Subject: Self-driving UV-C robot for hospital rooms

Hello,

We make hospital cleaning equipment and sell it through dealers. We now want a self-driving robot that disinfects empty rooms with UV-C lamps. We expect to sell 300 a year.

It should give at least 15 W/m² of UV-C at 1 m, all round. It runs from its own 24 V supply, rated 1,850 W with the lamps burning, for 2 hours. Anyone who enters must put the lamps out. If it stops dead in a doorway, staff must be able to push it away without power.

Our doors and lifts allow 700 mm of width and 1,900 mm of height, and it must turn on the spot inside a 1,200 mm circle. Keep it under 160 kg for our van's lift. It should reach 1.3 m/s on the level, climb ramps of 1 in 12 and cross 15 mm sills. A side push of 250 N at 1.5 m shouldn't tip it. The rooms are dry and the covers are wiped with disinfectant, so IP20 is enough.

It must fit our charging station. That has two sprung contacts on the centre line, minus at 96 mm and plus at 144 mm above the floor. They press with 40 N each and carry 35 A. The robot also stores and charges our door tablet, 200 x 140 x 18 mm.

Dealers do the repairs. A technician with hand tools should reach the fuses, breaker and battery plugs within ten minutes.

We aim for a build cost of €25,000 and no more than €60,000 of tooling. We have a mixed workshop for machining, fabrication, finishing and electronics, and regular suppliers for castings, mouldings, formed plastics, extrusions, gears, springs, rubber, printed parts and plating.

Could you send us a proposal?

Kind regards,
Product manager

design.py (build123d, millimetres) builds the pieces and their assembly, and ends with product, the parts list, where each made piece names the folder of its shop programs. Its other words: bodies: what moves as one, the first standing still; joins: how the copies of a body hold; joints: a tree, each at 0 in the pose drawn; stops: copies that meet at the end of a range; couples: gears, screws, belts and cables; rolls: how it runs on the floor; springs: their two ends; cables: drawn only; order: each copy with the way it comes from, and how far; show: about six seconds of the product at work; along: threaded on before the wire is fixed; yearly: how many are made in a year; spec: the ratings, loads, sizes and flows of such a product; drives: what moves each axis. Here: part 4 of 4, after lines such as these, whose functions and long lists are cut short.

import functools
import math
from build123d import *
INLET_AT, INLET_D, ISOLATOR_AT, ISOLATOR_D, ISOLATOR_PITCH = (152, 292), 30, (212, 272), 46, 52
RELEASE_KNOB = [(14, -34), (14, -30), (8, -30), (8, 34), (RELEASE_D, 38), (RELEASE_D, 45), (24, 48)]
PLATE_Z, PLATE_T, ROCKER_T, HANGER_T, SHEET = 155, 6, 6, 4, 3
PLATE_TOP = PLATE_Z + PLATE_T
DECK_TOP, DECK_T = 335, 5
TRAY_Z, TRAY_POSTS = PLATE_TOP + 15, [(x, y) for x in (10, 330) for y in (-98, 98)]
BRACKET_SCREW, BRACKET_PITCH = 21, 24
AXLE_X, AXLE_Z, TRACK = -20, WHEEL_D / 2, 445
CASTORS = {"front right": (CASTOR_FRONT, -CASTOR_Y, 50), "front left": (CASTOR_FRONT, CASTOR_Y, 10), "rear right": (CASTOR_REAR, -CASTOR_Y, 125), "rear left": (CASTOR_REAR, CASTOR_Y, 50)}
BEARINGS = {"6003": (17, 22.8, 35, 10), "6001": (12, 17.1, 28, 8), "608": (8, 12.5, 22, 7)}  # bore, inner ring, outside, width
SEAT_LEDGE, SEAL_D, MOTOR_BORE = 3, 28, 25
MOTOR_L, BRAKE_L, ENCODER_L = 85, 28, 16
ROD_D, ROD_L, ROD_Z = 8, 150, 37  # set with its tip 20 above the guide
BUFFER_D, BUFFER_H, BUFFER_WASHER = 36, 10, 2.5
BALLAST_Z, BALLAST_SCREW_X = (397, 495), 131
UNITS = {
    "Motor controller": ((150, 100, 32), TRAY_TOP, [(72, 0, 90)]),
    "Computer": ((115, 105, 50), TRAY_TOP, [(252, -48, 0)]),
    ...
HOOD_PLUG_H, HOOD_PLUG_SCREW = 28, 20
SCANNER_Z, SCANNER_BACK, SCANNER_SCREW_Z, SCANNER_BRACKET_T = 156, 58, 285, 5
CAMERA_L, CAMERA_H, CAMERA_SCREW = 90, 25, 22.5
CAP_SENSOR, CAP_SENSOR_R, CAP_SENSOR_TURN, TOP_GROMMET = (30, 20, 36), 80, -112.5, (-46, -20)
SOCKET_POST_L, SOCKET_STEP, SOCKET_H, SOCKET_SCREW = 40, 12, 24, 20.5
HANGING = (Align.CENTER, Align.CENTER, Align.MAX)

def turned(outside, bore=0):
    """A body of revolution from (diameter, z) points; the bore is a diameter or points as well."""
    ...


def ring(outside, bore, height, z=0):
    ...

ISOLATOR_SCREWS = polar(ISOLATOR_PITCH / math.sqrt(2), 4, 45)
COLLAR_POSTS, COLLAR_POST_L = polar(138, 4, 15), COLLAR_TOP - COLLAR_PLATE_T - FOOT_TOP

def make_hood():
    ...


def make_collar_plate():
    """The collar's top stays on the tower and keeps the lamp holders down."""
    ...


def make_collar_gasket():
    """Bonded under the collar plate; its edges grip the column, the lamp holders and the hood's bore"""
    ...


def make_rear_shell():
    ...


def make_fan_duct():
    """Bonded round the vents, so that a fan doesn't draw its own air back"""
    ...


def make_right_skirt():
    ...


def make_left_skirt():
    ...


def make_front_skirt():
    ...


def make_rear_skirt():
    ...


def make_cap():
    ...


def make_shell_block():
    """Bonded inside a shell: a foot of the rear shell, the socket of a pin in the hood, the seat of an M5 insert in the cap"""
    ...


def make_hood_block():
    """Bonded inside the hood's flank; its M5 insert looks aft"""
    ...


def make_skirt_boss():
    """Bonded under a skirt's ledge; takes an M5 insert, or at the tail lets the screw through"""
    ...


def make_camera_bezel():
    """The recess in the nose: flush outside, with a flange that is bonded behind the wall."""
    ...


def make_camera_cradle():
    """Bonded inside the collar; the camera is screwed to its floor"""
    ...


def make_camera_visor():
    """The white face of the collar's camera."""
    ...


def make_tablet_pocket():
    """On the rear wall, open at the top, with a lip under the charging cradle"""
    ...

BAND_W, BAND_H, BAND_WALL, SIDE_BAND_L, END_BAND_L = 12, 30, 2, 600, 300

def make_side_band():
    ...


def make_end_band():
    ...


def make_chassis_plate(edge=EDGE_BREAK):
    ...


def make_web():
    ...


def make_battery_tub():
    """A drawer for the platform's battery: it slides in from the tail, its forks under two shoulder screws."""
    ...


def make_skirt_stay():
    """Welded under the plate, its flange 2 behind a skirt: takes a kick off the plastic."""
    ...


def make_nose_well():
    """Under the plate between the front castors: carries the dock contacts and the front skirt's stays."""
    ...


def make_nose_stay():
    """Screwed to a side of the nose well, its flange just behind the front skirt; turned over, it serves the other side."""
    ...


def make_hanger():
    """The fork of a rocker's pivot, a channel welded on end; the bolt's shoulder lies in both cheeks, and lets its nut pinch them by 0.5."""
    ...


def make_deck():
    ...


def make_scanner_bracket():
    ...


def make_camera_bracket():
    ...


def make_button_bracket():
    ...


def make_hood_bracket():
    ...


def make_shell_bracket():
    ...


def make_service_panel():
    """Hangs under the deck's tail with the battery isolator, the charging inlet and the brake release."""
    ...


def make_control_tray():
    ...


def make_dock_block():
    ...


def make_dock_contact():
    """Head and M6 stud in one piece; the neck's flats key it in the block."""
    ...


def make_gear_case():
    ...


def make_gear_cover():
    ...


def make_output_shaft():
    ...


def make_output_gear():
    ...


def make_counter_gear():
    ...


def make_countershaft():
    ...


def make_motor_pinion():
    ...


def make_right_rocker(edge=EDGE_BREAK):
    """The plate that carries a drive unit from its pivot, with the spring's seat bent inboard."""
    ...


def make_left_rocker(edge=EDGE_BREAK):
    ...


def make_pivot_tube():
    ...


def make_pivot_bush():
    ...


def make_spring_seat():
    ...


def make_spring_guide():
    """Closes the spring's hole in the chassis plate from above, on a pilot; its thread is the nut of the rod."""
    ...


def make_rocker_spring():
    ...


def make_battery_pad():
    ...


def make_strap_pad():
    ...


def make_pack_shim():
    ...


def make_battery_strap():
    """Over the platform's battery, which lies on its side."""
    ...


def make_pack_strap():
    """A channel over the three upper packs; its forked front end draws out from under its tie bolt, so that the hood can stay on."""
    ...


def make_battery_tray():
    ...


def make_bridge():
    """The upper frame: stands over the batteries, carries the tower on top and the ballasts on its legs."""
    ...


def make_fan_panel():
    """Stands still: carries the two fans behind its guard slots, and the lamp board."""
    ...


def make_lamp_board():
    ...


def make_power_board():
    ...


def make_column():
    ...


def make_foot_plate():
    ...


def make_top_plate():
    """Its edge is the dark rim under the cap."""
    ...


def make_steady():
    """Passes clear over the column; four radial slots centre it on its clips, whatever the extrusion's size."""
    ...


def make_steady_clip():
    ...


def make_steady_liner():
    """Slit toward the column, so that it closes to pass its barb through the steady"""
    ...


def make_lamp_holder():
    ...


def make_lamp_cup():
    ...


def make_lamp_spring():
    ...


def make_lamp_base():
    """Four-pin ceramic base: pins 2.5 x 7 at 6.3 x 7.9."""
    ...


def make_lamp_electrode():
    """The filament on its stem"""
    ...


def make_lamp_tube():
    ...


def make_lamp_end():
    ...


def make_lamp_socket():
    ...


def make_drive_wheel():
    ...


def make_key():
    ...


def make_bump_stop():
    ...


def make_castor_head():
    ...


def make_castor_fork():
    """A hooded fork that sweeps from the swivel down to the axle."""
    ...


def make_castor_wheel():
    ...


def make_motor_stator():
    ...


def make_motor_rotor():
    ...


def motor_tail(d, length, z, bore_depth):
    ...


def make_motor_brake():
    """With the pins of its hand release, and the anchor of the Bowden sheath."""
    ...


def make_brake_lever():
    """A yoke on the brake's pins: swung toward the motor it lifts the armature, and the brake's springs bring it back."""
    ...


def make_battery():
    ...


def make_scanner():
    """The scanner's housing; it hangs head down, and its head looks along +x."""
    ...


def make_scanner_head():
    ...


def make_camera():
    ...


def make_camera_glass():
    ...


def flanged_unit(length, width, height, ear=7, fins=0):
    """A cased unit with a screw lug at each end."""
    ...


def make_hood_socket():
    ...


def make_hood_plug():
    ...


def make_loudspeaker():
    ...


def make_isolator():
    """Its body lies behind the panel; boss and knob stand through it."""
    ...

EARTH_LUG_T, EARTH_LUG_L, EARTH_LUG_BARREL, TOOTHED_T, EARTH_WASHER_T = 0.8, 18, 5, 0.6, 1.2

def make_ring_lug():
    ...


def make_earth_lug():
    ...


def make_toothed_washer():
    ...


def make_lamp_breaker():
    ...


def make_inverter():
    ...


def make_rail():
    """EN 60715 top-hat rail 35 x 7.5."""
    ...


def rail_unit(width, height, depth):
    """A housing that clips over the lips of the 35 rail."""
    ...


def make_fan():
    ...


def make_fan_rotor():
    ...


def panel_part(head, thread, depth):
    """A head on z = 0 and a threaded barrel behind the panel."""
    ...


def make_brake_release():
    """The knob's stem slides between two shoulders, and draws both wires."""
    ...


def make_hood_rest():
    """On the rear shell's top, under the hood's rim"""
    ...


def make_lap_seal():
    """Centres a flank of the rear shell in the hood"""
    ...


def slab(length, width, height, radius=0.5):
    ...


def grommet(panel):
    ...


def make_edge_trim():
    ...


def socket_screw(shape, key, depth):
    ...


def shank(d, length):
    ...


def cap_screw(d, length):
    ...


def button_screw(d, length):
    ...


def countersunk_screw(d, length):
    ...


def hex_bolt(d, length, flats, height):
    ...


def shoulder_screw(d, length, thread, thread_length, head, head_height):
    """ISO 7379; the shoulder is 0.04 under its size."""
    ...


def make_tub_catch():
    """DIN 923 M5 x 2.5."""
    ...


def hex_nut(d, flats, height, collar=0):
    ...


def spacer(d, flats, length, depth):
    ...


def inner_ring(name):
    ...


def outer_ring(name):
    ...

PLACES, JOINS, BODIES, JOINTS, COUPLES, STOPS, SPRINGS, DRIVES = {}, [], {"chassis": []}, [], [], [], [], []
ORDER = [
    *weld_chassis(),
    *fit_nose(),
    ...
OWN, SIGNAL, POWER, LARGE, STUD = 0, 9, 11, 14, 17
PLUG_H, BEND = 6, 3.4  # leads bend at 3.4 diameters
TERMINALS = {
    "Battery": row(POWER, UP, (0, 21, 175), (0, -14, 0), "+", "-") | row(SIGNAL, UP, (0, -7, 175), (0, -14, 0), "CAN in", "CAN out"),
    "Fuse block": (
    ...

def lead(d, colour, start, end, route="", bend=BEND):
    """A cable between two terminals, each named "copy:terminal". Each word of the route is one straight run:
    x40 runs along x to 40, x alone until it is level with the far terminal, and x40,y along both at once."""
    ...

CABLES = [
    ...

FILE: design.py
    lead(8, "orange", "Lamp breaker-1:out", "Lamp contactor-1:in", "z x,y"),
    lead(6.5, "orange", "Lamp contactor-1:out 1", "Ballast-1:mains", "x30,y-212 x y,z"),
    lead(6.5, "orange", "Lamp contactor-1:out 2", "Ballast-2:mains", "z500 x30,y-212 x y,z"),
    lead(6.5, "orange", "Lamp contactor-1:out 3", "Ballast-3:mains", "z452 x20,y-212 x204 y,z x"),
    lead(6.5, "orange", "Lamp contactor-1:out 4", "Ballast-4:mains", "z x30,y-212 x204 y x"),
    lead(4, "white", "Ballast-4:lamp A", "Lamp socket-1:lead", "y208 x80 z572 y60 x108 y28 x,y,z"),
    lead(4, "white", "Ballast-4:lamp B", "Lamp socket-2:lead", "x-148 z544 x z572 y"),
    lead(4, "white", "Ballast-3:lamp A", "Lamp socket-3:lead", "y148 z572 x y"),
    lead(4, "white", "Ballast-3:lamp B", "Lamp socket-4:lead", "x-148 y148 z576 x y"),
    lead(4, "white", "Ballast-1:lamp A", "Lamp socket-5:lead", "x-148 y-140 z572 y x"),
    lead(4, "white", "Ballast-1:lamp B", "Lamp socket-6:lead", "y-144 z572 x y"),
    lead(4, "white", "Ballast-2:lamp A", "Lamp socket-7:lead", "y-148 z572 x y"),
    lead(4, "white", "Ballast-2:lamp B", "Lamp socket-8:lead", "x-148 y-144 z576 x y"),
    lead(3, "green", "Inverter-1:earth", "Earth lug-1:lead", "z x y"),
    lead(3, "green", "Lamp contactor-1:earth 1", "Earth lug-2:lead", "z y x"),
    lead(3, "green", "Lamp contactor-1:earth 2", "Earth lug-3:lead", "x-88 y-220 z556 y-156 z x29 y"),
    # Control rail: power board
    lead(8, "black", "Fuse block-1:control", "DC converter-1:in", "z436 x-148,y z x"),
    lead(8, "black", "DC converter-1:out", "Power board-1:J1", "x96 y136 x y"),
    lead(4, "grey", "Power board-1:J2", "Computer-1:supply", "z232 y z x"),

    lead(3, "grey", "Power board-1:J3", "Router-1:supply", "z244 y-216 z204 x z y"),
    lead(5, "grey", "Power board-1:J4", "Safety controller-1:supply", "z236 y-128 z x y"),
    lead(3, "grey", "Power board-1:J5", "Power button-1:lead", "z232 y-112 z y x"),
    lead(4, "grey", "Power board-1:J6", "Lamp board-1:J1", "z212 y128 x-148 z316 y228 z344 y144 x-284 y z"),
    lead(3, "grey", "Power board-1:J7", "End LED strip-1:lead", "z216 y116 x344 z y160 x"),
    lead(3, "grey", "Power board-1:J8", "Side LED strip-2:lead", "z216 y128 z x308 y"),
    lead(3, "grey", "Power board-1:J9", "Side LED strip-1:lead", "z236 x240 y-128 z172 x-308 y-208 z y"),
    lead(3, "grey", "Power board-1:J10", "End LED strip-2:lead", "z232 y-128 z169 x y-172 z"),
    lead(3, "grey", "Power board-1:J11", "Motor controller-1:logic", "z208 y0 x132 y z232 x"),
    lead(3, "blue", "Power board-1:J12", "Computer-1:RS-232", "z x344 y"),
    # Control rail: lamp board
    lead(3, "grey", "Lamp board-1:J2", "Ballast-1:control", "x-260 y-144 x-148 z y-208 x y"),
    lead(3, "grey", "Lamp board-1:J3", "Ballast-2:control", "x-260 z508 y-140 x-152 z544 y x z"),
    lead(3, "grey", "Lamp board-1:J4", "Ballast-3:control", "x-312 z400 y140 x144 z y"),
    lead(3, "grey", "Lamp board-1:J5", "Ballast-4:control", "x-260 y140 x-212 z404 x144 z y"),
    lead(3, "grey", "Lamp board-1:J6", "Fan-1:lead", "x-306 y-100 z505 y x"),
    lead(3, "grey", "Lamp board-1:J7", "Fan-2:lead", "x-306 y100 z505 y x"),
    lead(3, "grey", "Lamp board-1:J8", "Arming button-1:lead", "x-290 z350 y z511.5 x,z"),
    lead(3, "grey", "Lamp board-1:J9", "Tablet contacts-1:lead", "x-280 z350 y z512 x-370 x,z"),
    # Hood
    lead(4, "yellow", "Stop button-1:lead", "Hood plug-1:stop", "y-180 z x308 y x"),
    lead(3, "grey", "Start button-1:lead", "Hood plug-1:start", "x360 y-172 z x312 y-232 x124 x,y"),
    lead(3, "grey", "Presence sensor-1:lead", "Hood plug-1:right sensor", "z484 y-232 z400 x112 x,y,z"),
    lead(3, "grey", "Presence sensor-2:lead", "Hood plug-1:left sensor", "x276 z524 y x"),
    lead(3, "grey", "Collar sensor-1:lead", "Hood plug-1:collar sensor", "z556 y x"),
    lead(4, "blue", "Camera-2:lead", "Hood plug-1:camera", "y-116 x136 y-196 x y"),
    lead(7, "yellow", "Hood socket-1:signals", "Safety controller-1:hood", "z280 y-284 x,z"),
    lead(4, "blue", "Hood socket-1:USB", "Computer-1:USB 1", "y-128 x292 z244 y x z"),
    # Safety circuit
    lead(5, "yellow", "Scanner-1:safety", "Safety controller-1:front scanner", "y120 z188 y-132 x y"),
    lead(5, "yellow", "Scanner-2:safety", "Safety controller-1:rear scanner", "y-128 z x y"),
    lead(3, "yellow", "Charging inlet-1:interlock", "Safety controller-1:inlet", "y120,z315 y-140 x-8 y x,z"),
    lead(3, "yellow", "Reset button-1:lead", "Safety controller-1:reset", "z164 x z y"),
    lead(3, "yellow", "Brake release-1:contact", "Safety controller-1:release", "x-316 y130 z314 x-338 y-134 x-150 z206 x-20 x50,y-132,z x,y"),
    lead(4, "yellow", "Rear stop button-1:plug", "Safety controller-1:rear stop", "x-270,z505 y110 z350 y70 z440 y-190 x-156 y-239 z x y"),
    lead(3, "yellow", "Cap sensor-1:in", "Safety controller-1:cap sensors", "x-46,y-20 z1560 x0,y6,z1480 z552 x-162 y-150 z342 x-150,y-228 z x y"),
    *(lead(3, "yellow", f"Cap sensor-{k}:out", f"Cap sensor-{k + 1}:in", "x,y") for k in (1, 2, 3)),
    lead(4, "yellow", "Safety controller-1:torque off", "Motor controller-1:torque off", "z192 x80 z y-132 x168 y-104 x y"),
    lead(4, "yellow", "Safety controller-1:drive coil 1", "Drive contactor-1:coil", "x-36 z168 y-172 x188 y-140 z204 y x"),
    lead(4, "yellow", "Safety controller-1:drive coil 2", "Drive contactor-2:coil", "z172 y-170 x166 z208 y-110 x128 y104 x166 y132 x112 x,y,z"),
    lead(4, "yellow", "Safety controller-1:main coil", "Main contactor-1:coil", "y-228 z324 x160 z x196 y x"),
    lead(4, "yellow", "Safety controller-1:lamp coil", "Lamp contactor-1:coil", "y-241 x-148 z x,y"),
    lead(3, "yellow", "Safety controller-1:dock diode", "Charge diode-1:control", "y-152 x188 z232 y8 z y172 x y"),
    lead(3, "yellow", "Safety controller-1:inlet diode", "Charge diode-2:control", "z324 y-148 x-172 z288 y-116 z312 x-144 y116 x-168 z216 x y"),
    # Data
    lead(4, "blue", "Scanner-1:LAN", "Router-1:LAN 4", "x292 z212 y12 x188 y-128 x-36 y x,z"),
    lead(4, "blue", "Scanner-2:LAN", "Router-1:LAN 3", "x-104 y-224 x,z"),
    lead(4, "blue", "Computer-1:LAN", "Router-1:LAN 1", "y-148 x y-204 z"),
    lead(4, "blue", "Safety controller-1:LAN", "Router-1:LAN 2", "x"),
    lead(4, "blue", "Camera-1:lead", "Computer-1:USB 3", "x,y,z"),
    lead(4, "blue", "Loudspeaker-1:USB", "Computer-1:USB 2", "x-157 y-229 z320 y-132 x292 z y-104 x y"),
    lead(3, "blue", "Computer-1:CAN 1", "Motor controller-1:CAN", "z236 y-56 x y"),
    lead(3, "blue", "Computer-1:CAN 2", "Battery-1:CAN in", "z232 y24 x188 y112 x-188 x,y,z"),
    lead(3, "blue", "Battery-1:CAN out", "Battery-2:CAN in", "y128 z316 x-224 y232 z340 y208 x y148 z536 y"),
    lead(3, "blue", "Battery-2:CAN out", "Battery-3:CAN in", "z548 x"),
    lead(3, "blue", "Battery-3:CAN out", "Battery-4:CAN in", "z544 x"),
    lead(3, "black", "Router-1:antenna", "Antenna-1:lead", "y-232 z320 x-144 z344 y-140 z552 y x"),
]

# ================================================================ parts list

WHITE, GREY, DARK, BLACK = "#f1f2f0 paint", "#c3c5c4 paint", "#55585a paint", "black plastic"
STEEL, ALU, BARE = "mild steel S235", "aluminium 5052-H32", "aluminium"
MADE = [
    ("ABS", WHITE, ["Hood", "Right skirt", "Left skirt", "Front skirt", "Rear skirt", "Cap", "Collar plate", "Camera visor"]),
    ("ABS", GREY, ["Rear shell"]),
    ("ABS", "white plastic", ["Shell block", "Hood block", "Skirt boss", "Fan duct"]),
    ("PA12", WHITE, ["Camera bezel", "Camera cradle"]),
    (ALU, GREY, ["Tablet pocket"]),
    ("acrylic", "#c9ffd0 plastic", ["Side band", "End band"]),
    (STEEL, DARK, ["Chassis plate", "Web", "Battery tub", "Skirt stay", "Nose well", "Deck", "Scanner bracket", "Camera bracket", "Button bracket", "Service panel", "Pivot tube"]),
    ("structural steel S355", DARK, ["Hanger", "Right rocker", "Left rocker"]),
    (STEEL, "zinc steel", ["Battery strap", "Pack strap", "Hood bracket", "Shell bracket", "Nose stay"]),
    (ALU, BARE, ["Control tray", "Battery tray", "Bridge", "Fan panel", "Foot plate"]),
    (ALU, "black anodised aluminium", ["Top plate"]),
    ("aluminium 6061-T6", "black anodised aluminium", ["Gear case", "Gear cover"]),
    ("aluminium 6063-T6", "polished aluminium", ["Column"]),
    ("alloy steel 42CrMo4", "steel", ["Output shaft", "Output gear", "Countershaft", "Counter gear", "Motor pinion"]),
    ("phosphor bronze", "bronze", ["Pivot bush"]),
    ("copper", "nickel", ["Dock contact"]),
    ("phenolic laminate", "#5a3a22 plastic", ["Dock block"]),
    ("acetal (POM)", BLACK, ["Spring seat"]),
    ("aluminium 6061-T6", BARE, ["Spring guide"]),
    ("PTFE", "white plastic", ["Lamp holder", "Lamp cup", "Steady liner"]),
    ("stainless steel 304", "stainless steel", ["Steady", "Steady clip", "Lamp spring"]),
    ("spring steel", "blackened steel", ["Rocker spring"]),
    ("rubber EPDM", "black rubber", ["Battery pad"]),
    ("rubber EPDM", "white rubber", ["Collar gasket"]),
    ("foam", "black rubber", ["Strap pad", "Pack shim"]),
    ("FR4", "green plastic", ["Lamp board", "Power board"]),
]
COARSE = {3: 0.5, 4: 0.7, 5: 0.8, 6: 1, 8: 1.25, 10: 1.5, 12: 1.75}


def thread(male, d, start, end, pitch=None):
    return {"male": male, "d": d, "pitch": pitch or COARSE[d], "from": list(start), "to": list(end)}


def bought(name, finish, grams, *threads, **more):
    return {"bought": name, "finish": finish, "grams": grams, **({"threads": list(threads)} if threads else {}), **more}


M22, M12 = thread(True, 22, (0, 0, 0), (0, 0, -14), 1.5), thread(True, 12, (0, 0, 0), (0, 0, -14), 0.75)
MOTOR = "brushless motor 24 V 250 W 3500 rpm, 60 flange, with Hall sensors, spring-applied brake of 0.6 N m with hand release, and two-channel safety encoder"
RELEASE = "locking pull knob 22 mm with two Bowden cables and a two-pole position contact"
CASTOR = "hooded swivel castor 125 x 32, M12 stem, double ball race, 100 kg"
LAMP = "UV-C amalgam lamp 180 W, 254 nm, 19 x 1000, four-pin, for free air, any burning position"
SCANNER, CAMERA, FAN = "safety laser scanner 270 degrees, 24 V 6 W", "USB depth camera 5 V 2 W, 90 x 25 x 25", "brushless fan motor with impeller, 24 V 4 W, 120 x 25"
# A motor, castor, lamp, scanner, camera, fan, pull knob or bearing is bought whole, and listed here by its parts
BOUGHT = {
    "Motor stator": bought(MOTOR, "black paint", 950),
    "Motor rotor": bought(MOTOR, "steel", 380),
    "Motor brake": bought(MOTOR, "zinc steel", 380),
    "Brake lever": bought(MOTOR, "zinc steel", 35),
    "Motor encoder": bought(MOTOR, BLACK, 50),
    "Drive wheel": bought("drive wheel 125 x 32, polyurethane on aluminium, steel hub with bore 14 H7 and keyway", "#1c5fa8 plastic", 640),
    "Castor head": bought(CASTOR, "#8d96a1 plastic", 200, thread(True, 12, (0, 0, PLATE_Z), (0, 0, PLATE_Z + 25))),
    "Castor fork": bought(CASTOR, "#98a2ae plastic", 330),
    "Castor wheel": bought(CASTOR, "#8a8f97 plastic", 370),
    "Key": bought("parallel key DIN 6885 A 5 x 5 x 22", "steel", 4),
    "Lip seal": bought("radial shaft seal 17 x 28 x 7 NBR", "black rubber", 6, material="rubber NBR"),
    "Hub washer": bought("shaft end washer 5.3 x 20 x 2", "zinc steel", 5),
    "Pivot bolt": bought("shoulder screw ISO 7379 12 x 90, M10", "blackened steel", 105, thread(True, 10, (0, 0, -90), (0, 0, -106))),
    "Buffer": bought("rubber buffer ring 36 x 7.6 x 10", "black rubber", 11, material="rubber NR"),
    "Bump stop": bought("domed rubber buffer 25 x 25 with steel stud M6 x 6", "black rubber", 18, thread(True, 6, (0, 0, 0), (0, 0, -PLATE_T)), material="rubber NR"),
    "Buffer washer": bought("mudguard washer 8.4 x 35 x 2.5", "zinc steel", 18),
    "Battery": bought("lithium NMC battery pack 24 V 40 Ah with 40 A fuse, protection board (BMS), thermistor and charge gauge on CAN", "#2b3a55 plastic", 7000),
    "Inverter": bought("sine inverter 24 V to 230 V, 2 kW, with self-resetting electronic overload protection", "#3a6ea5 paint", 5400),
    "Ballast": bought("twin electronic ballast 230 V for two amalgam lamps, with enable input and fault output", BARE, 1500),
    "Motor controller": bought("two-channel brushless motor controller 24 V, 2 x 30 A, with safe torque off and a logic supply input that also precharges its link", "black paint", 650),
    "Computer": bought("fanless navigation computer 24 V 25 W with gyroscope, RS-232, two CAN ports, USB and Ethernet", "#44484c paint", 900),
    "Fuse block": bought("DC distribution block 200 A: battery, load and return bars, with 60, 50, 30 and 10 A branch fuses", BLACK, 620),
    "Isolator": bought("battery isolator switch 48 V 200 A, lockable", "#b3201c plastic", 200, *(thread(False, 4, (x, y, 0), (x, y, -8)) for x, y in ISOLATOR_SCREWS)),
    "Main fuse": bought("bolt-down fuse 125 A in its holder", BLACK, 130),
    "Main contactor": bought("DC contactor 150 A, 24 V coil, with precharge and mirror contact", BLACK, 430),
    "Lamp breaker": bought("two-pole circuit breaker 230 V 10 A with 30 mA residual current trip, cased, with earth terminal", "#d5d5d0 plastic", 260),
    "Lamp contactor": bought("two-pole AC contactor 230 V 16 A, 24 V coil, with mirror contact and earth terminals", "#d5d5d0 plastic", 320),
    "Drive contactor": bought("DC contactor 60 A, 24 V coil, with mirror contact and rail clip", "#d5d5d0 plastic", 400),
    "Safety controller": bought("two-channel safety controller 24 V 5 W with two encoder inputs for safe speed, brake outputs and rail clip", "#e8c21a plastic", 480),
    "DC converter": bought("DC converter, 18 to 36 V in, 24 V 10 A out, with rail clip", BARE, 650),
    "Router": bought("wireless router 24 V 6 W with rail clip", "#44484c paint", 350),
    "Charge diode": bought("ideal diode module 40 V 50 A with disconnect input and input sense output", BARE, 90),
    "Hood socket": bought("keyed 20-pole bulkhead socket with USB insert", "#77797a plastic", 45, *(thread(False, 3, (x, 0, 20), (x, 0, 11)) for x in (-HOOD_PLUG_SCREW, HOOD_PLUG_SCREW))),
    "Hood plug": bought("keyed 20-pole harness plug with USB insert, screw locked", "#77797a plastic", 40),
    "Loudspeaker": bought("USB loudspeaker 5 V 2.5 W, cased", BLACK, 110),
    "Brake release": bought(RELEASE, "zinc steel", 160, M22),
    "Release knob": bought(RELEASE, BLACK, 40),
    "Ring lug": bought("insulated copper ring lug for 10 mm2, hole 6.4", "copper", 4),
    "Spring washer": bought("conical spring washer DIN 6796 6.4 x 14 x 1.5, drawn flat", "zinc steel", 1.4),
    "Contact nut": {"bought": "ISO4032 M6", "finish": "brass"},
    "Earth lug": bought("insulated tinned copper ring lug for 2.5 mm2, hole 5.3", "tin", 1.5),
    "Toothed washer": bought("serrated lock washer DIN 6798 A 5.3 x 10 x 0.6, stainless, drawn flat", "stainless steel", 0.3),
    "Earth spring washer": bought("conical spring washer DIN 6796 5.3 x 11 x 1.2, stainless, drawn flat", "stainless steel", 0.7),
    **{f"{name} earth screw": {"bought": "ISO4762 M5x12", "finish": "stainless steel"} for name in ("Deck", "Tower", "Column")},
    "Lamp seal": {"bought": "ORING 20x1.5", "material": "rubber FKM"},
    "Rail": bought("top-hat rail EN 60715 35 x 7.5, 260 long", "zinc steel", 90),
    "Scanner": bought(SCANNER, "#e8c21a paint", 950, *(thread(False, 5, (-SCANNER_BACK, y, SCANNER_SCREW_Z - SCANNER_Z), (9 - SCANNER_BACK, y, SCANNER_SCREW_Z - SCANNER_Z)) for y in (-BRACKET_PITCH / 2, BRACKET_PITCH / 2))),
    "Scanner head": bought(SCANNER, BLACK, 250),
    "Camera": bought(CAMERA, BARE, 68, *(thread(False, 3, (x, 0, -CAMERA_H), (x, 0, 4.5 - CAMERA_H)) for x in (-CAMERA_SCREW, CAMERA_SCREW))),
    "Camera glass": bought(CAMERA, BLACK, 4),
    "Fan": bought(FAN, BLACK, 110),
    "Fan rotor": bought(FAN, BLACK, 55),
    "Lamp base": bought(LAMP, "white plastic", 25, material="ceramic"),
    "Lamp tube": bought(LAMP, "clear", 145, material="glass"),
    "Lamp end": bought(LAMP, "white plastic", 25, material="ceramic"),
    "Lamp electrode": bought(LAMP, "blackened steel", 1),
    "Lamp socket": bought("ceramic four-pin lamp socket with rear lead", "white plastic", 40, material="ceramic"),
    "Side LED strip": bought("addressable colour LED strip 24 V 5 W, 590 long", "white plastic", 18),
    "End LED strip": bought("addressable colour LED strip 24 V 2.5 W, 290 long", "white plastic", 9),
    "Stop button": bought("emergency stop button 22 mm, two break contacts", "#b3201c plastic", 45, M22),
    "Rear stop button": bought("emergency stop button 22 mm, two break contacts, with keyed plug", "#b3201c plastic", 50, M22),
    "Stop ring": bought("emergency stop backing ring 44", "#efdc7a plastic", 2),
    "Start button": bought("push button 12 mm, green", "#7fae9c plastic", 8, M12),
    "Arming button": bought("flush push button 22 mm, white, with 24 V light ring", "white plastic", 25, M22),  # only its ring flashes red
    "Power button": bought("push button 22 mm, blue, with 24 V light ring", "#1d5fc4 plastic", 25, M22),
    "Reset button": bought("push button 22 mm, yellow", "#d8b312 plastic", 25, M22),
    "Presence sensor": bought("infrared presence sensor M22, 24 V 0.2 W", BLACK, 20, M22),
    "Collar sensor": bought("infrared presence sensor M12, 24 V 0.2 W", BLACK, 8, M12),
    "Cap sensor": bought("radar presence sensor 60 GHz, 120 x 100 degrees, 8 m, 24 V 0.5 W, with break contact", BLACK, 25),
    "Charging inlet": bought("keyed charging socket 22 mm, 30 V 32 A, with interlock pin", BLACK, 35, M22),
    "Antenna": bought("dual-band puck antenna, M12 stud", BLACK, 60, M12),
    "Panel nut M22": bought("panel nut M22 x 1.5", BLACK, 3, thread(False, 22, (0, 0, 0), (0, 0, 4), 1.5)),
    "Panel nut M12": bought("panel nut M12 x 0.75", "zinc steel", 1.3, thread(False, 12, (0, 0, 0), (0, 0, 3), 0.75)),
    "Tablet": bought("rugged 8 inch tablet", BLACK, 550),
    "Tablet contacts": bought("tablet charging cradle with spring contacts, 24 V in", BLACK, 45),
    "Tray post": bought("hexagon spacer M5 x 15, male and female", "zinc steel", 6, thread(True, 5, (0, 0, 0), (0, 0, -6)), thread(False, 5, (0, 0, 15), (0, 0, 5))),
    "Collar post": bought("hexagon spacer M4 x 60, male and female", "zinc steel", 19, thread(True, 4, (0, 0, 0), (0, 0, -6)), thread(False, 4, (0, 0, COLLAR_POST_L), (0, 0, COLLAR_POST_L - 12))),
    "Socket post": bought("hexagon spacer M3 x 40, male and female", "zinc steel", 8, thread(True, 3, (0, 0, 0), (0, 0, -6)), thread(False, 3, (0, 0, SOCKET_POST_L), (0, 0, SOCKET_POST_L - 8))),
    "Tub catch": bought("slotted shoulder screw DIN 923 M5 x 2.5", "zinc steel", 3.5, thread(True, 5, (0, 0, 0), (0, 0, -7))),
    "Tie bolt": bought("socket head screw DIN 912 M6 x 190", "zinc steel", 45, thread(True, 6, (0, 0, -166), (0, 0, -190))),
    "Edge trim": bought("rubber edge trim for 3 mm sheet, 480 long", "black rubber", 12, material="rubber"),
    "Hood rest": bought("self-adhesive hollow D-profile 14 x 11, EPDM sponge, 380 long", "black rubber", 12, material="foam"),
    "Lap seal": bought("self-adhesive hollow D-profile 14 x 10, EPDM sponge, 180 long", "black rubber", 6, material="foam"),
    "Plate grommet": bought("rubber grommet 24 x 28 x 6", "black rubber", 3, material="rubber"),
    "Deck grommet": bought("rubber grommet 24 x 28 x 5", "black rubber", 3, material="rubber"),
    "Top grommet": bought("rubber grommet 24 x 28 x 3", "black rubber", 3, material="rubber"),
}
STANDARD = {
    **{f"Screw {size}": f"ISO7380 {size}" for size in ("M3x6", "M3x10", "M4x8", "M4x10", "M5x8", "M5x10", "M5x12", "M5x25", "M6x14")},
    **{f"Screw {size}": f"ISO4762 {size}" for size in ("M4x20", "M4x30", "M5x16", "M6x20")},
    **{f"Screw {size}": f"ISO10642 {size}" for size in ("M4x16", "M6x25")},
    **{f"Nut {size}": f"ISO7040 {size}" for size in ("M5", "M10", "M12")},
    "Nut M8": "ISO4032 M8",
    "Spring rod": f"ISO4017 M{ROD_D}x{ROD_L}",
    **{f"Washer {size}": f"ISO7089 {size}" for size in ("M6", "M12")},
    **{f"Clinch nut {size}": f"CLINCH {size}" for size in ("M4", "M5", "M6")},
    **{f"Bearing {size} {half}": f"BEARING {size}" for size in BEARINGS for half in ("inner", "outer")},
    "Set screw": "ISO4026 M3x3",
    "Dowel": "ISO2338 4x16",
    "Insert": "INSERT M5x8",
    "Standoff": "STANDOFF M3x10",
    "Hood pin": "ISO2338 5x20",
    "Stud": "STUD M5x12",
}


def copies(piece, shape):
    return [place * shape for place in PLACES[piece]]


def wired(piece, case):
    """Copies of a bought unit, with a keyed plug or a covered stud on each of its terminals."""
    with BuildPart() as part:
        add(case)
        for size, place in TERMINALS[piece].values():
            with Locations(place):
                if size == STUD:
                    Cylinder(size / 2, PLUG_H, align=HANGING)
                else:
                    Box(size, size - 2, PLUG_H, align=HANGING)
                    with Locations((0, size / 2 - 1)):
                        Box(size / 3, 2, PLUG_H, align=HANGING)
    return copies(piece, part.part)


if __name__ == "__main__":
    push_button = panel_part([(28, 0), (28, 4), (25, 5), (21, 5), (21, 6.5)], 22, 32)
    stop_button = panel_part([(27, 0), (27, 4), (20, 5), (20, 10), (30, 11), (30, 17), (26, 20), (14, 22)], 22, 32)
    assembly = Compound(children=[
        *copies("Hood", make_hood()),  # Hood
        *copies("Right skirt", make_right_skirt()),  # Right skirt
        *copies("Left skirt", make_left_skirt()),  # Left skirt
        *copies("Front skirt", make_front_skirt()),  # Front skirt
        *copies("Rear skirt", make_rear_skirt()),  # Rear skirt
        *copies("Cap", make_cap()),  # Cap
        *copies("Rear shell", make_rear_shell()),  # Rear shell
        *copies("Collar plate", make_collar_plate()),  # Collar plate
        *copies("Collar gasket", make_collar_gasket()),  # Collar gasket
        *copies("Camera visor", make_camera_visor()),  # Camera visor
        *copies("Fan duct", make_fan_duct()),  # Fan duct
        *copies("Shell block", make_shell_block()),  # Shell block
        *copies("Hood block", make_hood_block()),  # Hood block
        *copies("Skirt boss", make_skirt_boss()),  # Skirt boss
        *copies("Camera bezel", make_camera_bezel()),  # Camera bezel
        *copies("Camera cradle", make_camera_cradle()),  # Camera cradle
        *copies("Tablet pocket", make_tablet_pocket()),  # Tablet pocket
        *copies("Side band", make_side_band()),  # Side band
        *copies("End band", make_end_band()),  # End band
        *copies("Chassis plate", make_chassis_plate()),  # Chassis plate
        *copies("Web", make_web()),  # Web
        *copies("Battery tub", make_battery_tub()),  # Battery tub
        *copies("Skirt stay", make_skirt_stay()),  # Skirt stay
        *copies("Nose well", make_nose_well()),  # Nose well
        *copies("Nose stay", make_nose_stay()),  # Nose stay
        *copies("Hanger", make_hanger()),  # Hanger
        *copies("Deck", make_deck()),  # Deck
        *copies("Scanner bracket", make_scanner_bracket()),  # Scanner bracket
        *copies("Camera bracket", make_camera_bracket()),  # Camera bracket
        *copies("Button bracket", make_button_bracket()),  # Button bracket
        *copies("Hood bracket", make_hood_bracket()),  # Hood bracket
        *copies("Shell bracket", make_shell_bracket()),  # Shell bracket
        *copies("Service panel", make_service_panel()),  # Service panel
        *copies("Right rocker", make_right_rocker()),  # Right rocker
        *copies("Left rocker", make_left_rocker()),  # Left rocker
        *copies("Pivot tube", make_pivot_tube()),  # Pivot tube
        *copies("Battery strap", make_battery_strap()),  # Battery strap
        *copies("Pack strap", make_pack_strap()),  # Pack strap
        *copies("Control tray", make_control_tray()),  # Control tray
        *copies("Battery tray", make_battery_tray()),  # Battery tray
        *copies("Bridge", make_bridge()),  # Bridge
        *copies("Fan panel", make_fan_panel()),  # Fan panel
        *copies("Foot plate", make_foot_plate()),  # Foot plate
        *copies("Top plate", make_top_plate()),  # Top plate
        *copies("Gear case", make_gear_case()),  # Gear case
        *copies("Gear cover", make_gear_cover()),  # Gear cover
        *copies("Column", make_column()),  # Column
        *copies("Output shaft", make_output_shaft()),  # Output shaft
        *copies("Output gear", make_output_gear()),  # Output gear
        *copies("Countershaft", make_countershaft()),  # Countershaft
        *copies("Counter gear", make_counter_gear()),  # Counter gear
        *copies("Motor pinion", make_motor_pinion()),  # Motor pinion
        *copies("Pivot bush", make_pivot_bush()),  # Pivot bush
        *copies("Dock contact", make_dock_contact()),  # Dock contact
        *copies("Dock block", make_dock_block()),  # Dock block
        *copies("Spring seat", make_spring_seat()),  # Spring seat
        *copies("Spring guide", make_spring_guide()),  # Spring guide
        *copies("Lamp holder", make_lamp_holder()),  # Lamp holder
        *copies("Lamp cup", make_lamp_cup()),  # Lamp cup
        *copies("Steady liner", make_steady_liner()),  # Steady liner
        *copies("Steady", make_steady()),  # Steady
        *copies("Steady clip", make_steady_clip()),  # Steady clip
        *copies("Lamp spring", make_lamp_spring()),  # Lamp spring
        *copies("Rocker spring", make_rocker_spring()),  # Rocker spring
        *copies("Battery pad", make_battery_pad()),  # Battery pad
        *copies("Strap pad", make_strap_pad()),  # Strap pad
        *copies("Pack shim", make_pack_shim()),  # Pack shim
        *copies("Lamp board", make_lamp_board()),  # Lamp board
        *copies("Power board", make_power_board()),  # Power board
        *copies("Motor stator", make_motor_stator()),  # Motor stator
        *copies("Motor rotor", make_motor_rotor()),  # Motor rotor
        *copies("Motor brake", make_motor_brake()),  # Motor brake
        *copies("Brake lever", make_brake_lever()),  # Brake lever
        *copies("Motor encoder", motor_tail(46, ENCODER_L, MOTOR_L + BRAKE_L, 11)),  # Motor encoder
        *copies("Drive wheel", make_drive_wheel()),  # Drive wheel
        *copies("Castor head", make_castor_head()),  # Castor head
        *copies("Castor fork", make_castor_fork()),  # Castor fork
        *copies("Castor wheel", make_castor_wheel()),  # Castor wheel
        *copies("Key", make_key()),  # Key
        *copies("Lip seal", ring(SEAL_D, 17, 7)),  # Lip seal
        *copies("Hub washer", ring(20, 5.3, 2)),  # Hub washer
        *copies("Pivot bolt", shoulder_screw(12, 90, 10, 16, 18, 9)),  # Pivot bolt
        *copies("Spring rod", hex_bolt(ROD_D, ROD_L, 13, 5.3)),  # Spring rod
        *copies("Buffer", ring(BUFFER_D, ROD_D - 0.4, BUFFER_H)),  # Buffer
        *copies("Bump stop", make_bump_stop()),  # Bump stop
        *wired("Battery", make_battery()),  # Battery
        *wired("Inverter", make_inverter()),  # Inverter
        *wired("Ballast", flanged_unit(2 * BALLAST_SCREW_X - 14, 90, 55, fins=6)),  # Ballast
        *wired("Motor controller", flanged_unit(*UNITS["Motor controller"][0])),  # Motor controller
        *wired("Computer", flanged_unit(*UNITS["Computer"][0], fins=8)),  # Computer
        *wired("Fuse block", flanged_unit(*UNITS["Fuse block"][0])),  # Fuse block
        *wired("Main fuse", flanged_unit(*UNITS["Main fuse"][0])),  # Main fuse
        *wired("Main contactor", flanged_unit(*UNITS["Main contactor"][0])),  # Main contactor
        *wired("Lamp breaker", make_lamp_breaker()),  # Lamp breaker
        *wired("Lamp contactor", flanged_unit(*UNITS["Lamp contactor"][0])),  # Lamp contactor
        *wired("Drive contactor", rail_unit(45, 70, 78)),  # Drive contactor
        *wired("Safety controller", rail_unit(90, 90, 96)),  # Safety controller
        *wired("DC converter", rail_unit(40, 90, 96)),  # DC converter
        *wired("Router", rail_unit(60, 90, 70)),  # Router
        *wired("Charge diode", flanged_unit(*UNITS["Charge diode"][0])),  # Charge diode
        *wired("Hood socket", make_hood_socket()),  # Hood socket
        *copies("Hood plug", make_hood_plug()),  # Hood plug
        *wired("Loudspeaker", make_loudspeaker()),  # Loudspeaker
        *wired("Isolator", make_isolator()),  # Isolator
        *copies("Ring lug", make_ring_lug()),  # Ring lug
        *copies("Earth lug", make_earth_lug()),  # Earth lug
        *copies("Toothed washer", make_toothed_washer()),  # Toothed washer
        *copies("Earth spring washer", ring(11, 5.3, EARTH_WASHER_T)),  # Earth spring washer
        *copies("Rail", make_rail()),  # Rail
        *wired("Scanner", make_scanner()),  # Scanner
        *copies("Scanner head", make_scanner_head()),  # Scanner head
        *copies("Camera", make_camera()),  # Camera
        *copies("Camera glass", make_camera_glass()),  # Camera glass
        *copies("Fan", make_fan()),  # Fan
        *copies("Fan rotor", make_fan_rotor()),  # Fan rotor
        *copies("Lamp base", make_lamp_base()),  # Lamp base
        *copies("Lamp tube", make_lamp_tube()),  # Lamp tube
        *copies("Lamp end", make_lamp_end()),  # Lamp end
        *copies("Lamp electrode", make_lamp_electrode()),  # Lamp electrode
        *copies("Lamp seal", Torus(10.75, 0.75)),  # Lamp seal
        *copies("Lamp socket", make_lamp_socket()),  # Lamp socket
        *copies("Side LED strip", slab(SIDE_BAND_L - 10, 10, 2)),  # Side LED strip
        *copies("End LED strip", slab(END_BAND_L - 10, 10, 2)),  # End LED strip
        *copies("Stop button", stop_button),  # Stop button
        *wired("Rear stop button", stop_button),  # Rear stop button
        *copies("Stop ring", ring(44, 22.2, 1)),  # Stop ring
        *copies("Start button", panel_part([(15, 0), (15, 1.5), (10, 2), (10, 3)], 12, 22)),  # Start button
        *copies("Arming button", push_button),  # Arming button
        *copies("Power button", push_button),  # Power button
        *copies("Reset button", push_button),  # Reset button
        *copies("Presence sensor", panel_part([(26, 0), (26, 1.5), (20, 3.5), (10, 5)], 22, 26)),  # Presence sensor
        *copies("Collar sensor", panel_part([(20, 0), (20, 1), (16, 2.5), (8, 3.5)], 12, 15)),  # Collar sensor
        *wired("Cap sensor", flanged_unit(*CAP_SENSOR)),  # Cap sensor
        *copies("Charging inlet", panel_part([(INLET_D, 0), (INLET_D, 15), (26, 17)], 22, 28)),  # Charging inlet
        *copies("Antenna", panel_part([(54, 0), (54, 12), (44, 18)], 12, 18)),  # Antenna
        *copies("Panel nut M22", hex_nut(22, 26, 4)),  # Panel nut M22
        *copies("Panel nut M12", hex_nut(12, 14, 3)),  # Panel nut M12
        *copies("Tablet", slab(140, 200, 18, 12)),  # Tablet
        *copies("Tablet contacts", slab(120, 24, 17, 3)),  # Tablet contacts
        *copies("Tray post", spacer(5, 8, TRAY_Z - PLATE_TOP, 10)),  # Tray post
        *copies("Collar post", spacer(4, 7, COLLAR_POST_L, 12)),  # Collar post
        *copies("Socket post", spacer(3, 5.5, SOCKET_POST_L, 8)),  # Socket post
        *copies("Tub catch", make_tub_catch()),  # Tub catch
        *copies("Edge trim", make_edge_trim()),  # Edge trim
        *copies("Hood rest", make_hood_rest()),  # Hood rest
        *copies("Lap seal", make_lap_seal()),  # Lap seal
        *copies("Plate grommet", grommet(PLATE_T)),  # Plate grommet
        *copies("Deck grommet", grommet(DECK_T)),  # Deck grommet
        *copies("Top grommet", grommet(SHEET)),  # Top grommet
        *copies("Screw M3x6", button_screw(3, 6)),  # Screw M3x6
        *copies("Screw M3x10", button_screw(3, 10)),  # Screw M3x10
        *copies("Screw M4x8", button_screw(4, 8)),  # Screw M4x8
        *copies("Screw M4x10", button_screw(4, 10)),  # Screw M4x10
        *copies("Screw M5x8", button_screw(5, 8)),  # Screw M5x8
        *copies("Screw M5x10", button_screw(5, 10)),  # Screw M5x10
        *copies("Screw M5x12", button_screw(5, 12)),  # Screw M5x12
        *copies("Screw M5x25", button_screw(5, 25)),  # Screw M5x25
        *copies("Screw M6x14", button_screw(6, 14)),  # Screw M6x14
        *copies("Deck earth screw", cap_screw(5, 12)),  # Deck earth screw
        *copies("Tower earth screw", cap_screw(5, 12)),  # Tower earth screw
        *copies("Column earth screw", cap_screw(5, 12)),  # Column earth screw
        *copies("Screw M4x20", cap_screw(4, 20)),  # Screw M4x20
        *copies("Screw M4x30", cap_screw(4, 30)),  # Screw M4x30
        *copies("Screw M5x16", cap_screw(5, 16)),  # Screw M5x16
        *copies("Screw M6x20", cap_screw(6, 20)),  # Screw M6x20
        *copies("Tie bolt", cap_screw(6, 190)),  # Tie bolt
        *copies("Screw M4x16", countersunk_screw(4, 16)),  # Screw M4x16
        *copies("Screw M6x25", countersunk_screw(6, 25)),  # Screw M6x25
        *copies("Nut M8", hex_nut(8, 13, 6.8)),  # Nut M8
        *copies("Nut M5", hex_nut(5, 8, 4.7, 1.5)),  # Nut M5
        *copies("Contact nut", hex_nut(6, 10, 5.2)),  # Contact nut
        *copies("Nut M10", hex_nut(10, 16, 8.4, 3)),  # Nut M10
        *copies("Nut M12", hex_nut(12, 18, 10.8, 3.6)),  # Nut M12
        *copies("Washer M6", ring(12, 6.4, 1.6)),  # Washer M6
        *copies("Spring washer", ring(14, 6.4, 1.5)),  # Spring washer
        *copies("Buffer washer", ring(35, 8.4, BUFFER_WASHER)),  # Buffer washer
        *copies("Washer M12", ring(24, 13, 2.5)),  # Washer M12
        *copies("Clinch nut M4", turned([(5.4, -0.9), (5.4, 0), (7.9, 0), (7.9, 2)], 4)),  # Clinch nut M4
        *copies("Clinch nut M5", turned([(6.4, -0.9), (6.4, 0), (8.7, 0), (8.7, 2)], 5)),  # Clinch nut M5
        *copies("Clinch nut M6", turned([(8.7, -0.9), (8.7, 0), (11, 0), (11, 4)], 6)),  # Clinch nut M6
        *copies("Bearing 6003 inner", inner_ring("6003")),  # Bearing 6003 inner
        *copies("Bearing 6003 outer", outer_ring("6003")),  # Bearing 6003 outer
        *copies("Bearing 6001 inner", inner_ring("6001")),  # Bearing 6001 inner
        *copies("Bearing 6001 outer", outer_ring("6001")),  # Bearing 6001 outer
        *copies("Bearing 608 inner", inner_ring("608")),  # Bearing 608 inner
        *copies("Bearing 608 outer", outer_ring("608")),  # Bearing 608 outer
        *copies("Set screw", socket_screw([*shank(3, 3), (3, 0)], 1.5, 1.2)),  # Set screw
        *copies("Dowel", turned([(3.4, 0), (4, 0.6), (4, 15.4), (3.4, 16)])),  # Dowel
        *copies("Hood pin", turned([(4, 0), (5, 0.5), (5, 19.5), (4, 20)])),  # Hood pin
        *copies("Stud", turned([(5, 0), (5, 11.4), (3.8, 12)])),  # Stud
        *copies("Insert", ring(6, 5, 8, -8)),  # Insert
        *copies("Standoff", ring(4.2, 3, 10)),  # Standoff
        *copies("Brake release", make_brake_release()),  # Brake release
        *copies("Release knob", turned(RELEASE_KNOB)),  # Release knob
    ])


def drive_to(x, run, trail=0):
    swivels = {f"{name} swivel": trail - turn for name, (_, _, turn) in CASTORS.items()}
    return {"roll": x, **swivels, **{f"{name} castor": round(math.degrees(run / AXLE_Z)) for name in CASTORS}}


product = {
    "name": "UV-C disinfection robot",
    "yearly": 300,
    "pieces": {
        **{name: {"folder": name.lower().replace(" ", "_"), "material": material, "finish": finish} for material, finish, names in MADE for name in names},
        **BOUGHT,
        **{name: {"bought": standard} for name, standard in STANDARD.items()},
    },
    "bodies": BODIES,
    "joins": JOINS,
    "joints": JOINTS,
    "couples": COUPLES,
    "stops": STOPS,
    "springs": SPRINGS,
    "drives": DRIVES,
    "rolls": {"along": [1, 0, 0], "wheels": [["right wheel", "Drive wheel-1"], ["left wheel", "Drive wheel-2"]]},
    "cables": CABLES,
    "order": ORDER,
    "show": [
        {"move": drive_to(200, 200), "seconds": 1.2},
        {"light": True, "seconds": 0.8},
        {"move": {**drive_to(900, 900), "right fan": 1440, "left fan": 1440}, "seconds": 2.5},
        {"move": {**drive_to(550, 1250, 180), "right fan": 2520, "left fan": 2520}, "seconds": 1.8},
    ],
    "spec": {"size": [930, 660, 1710], "grams": 140000, "volts": 24, "watts": 1850, "ip": 20, "run_hours": 2},
}
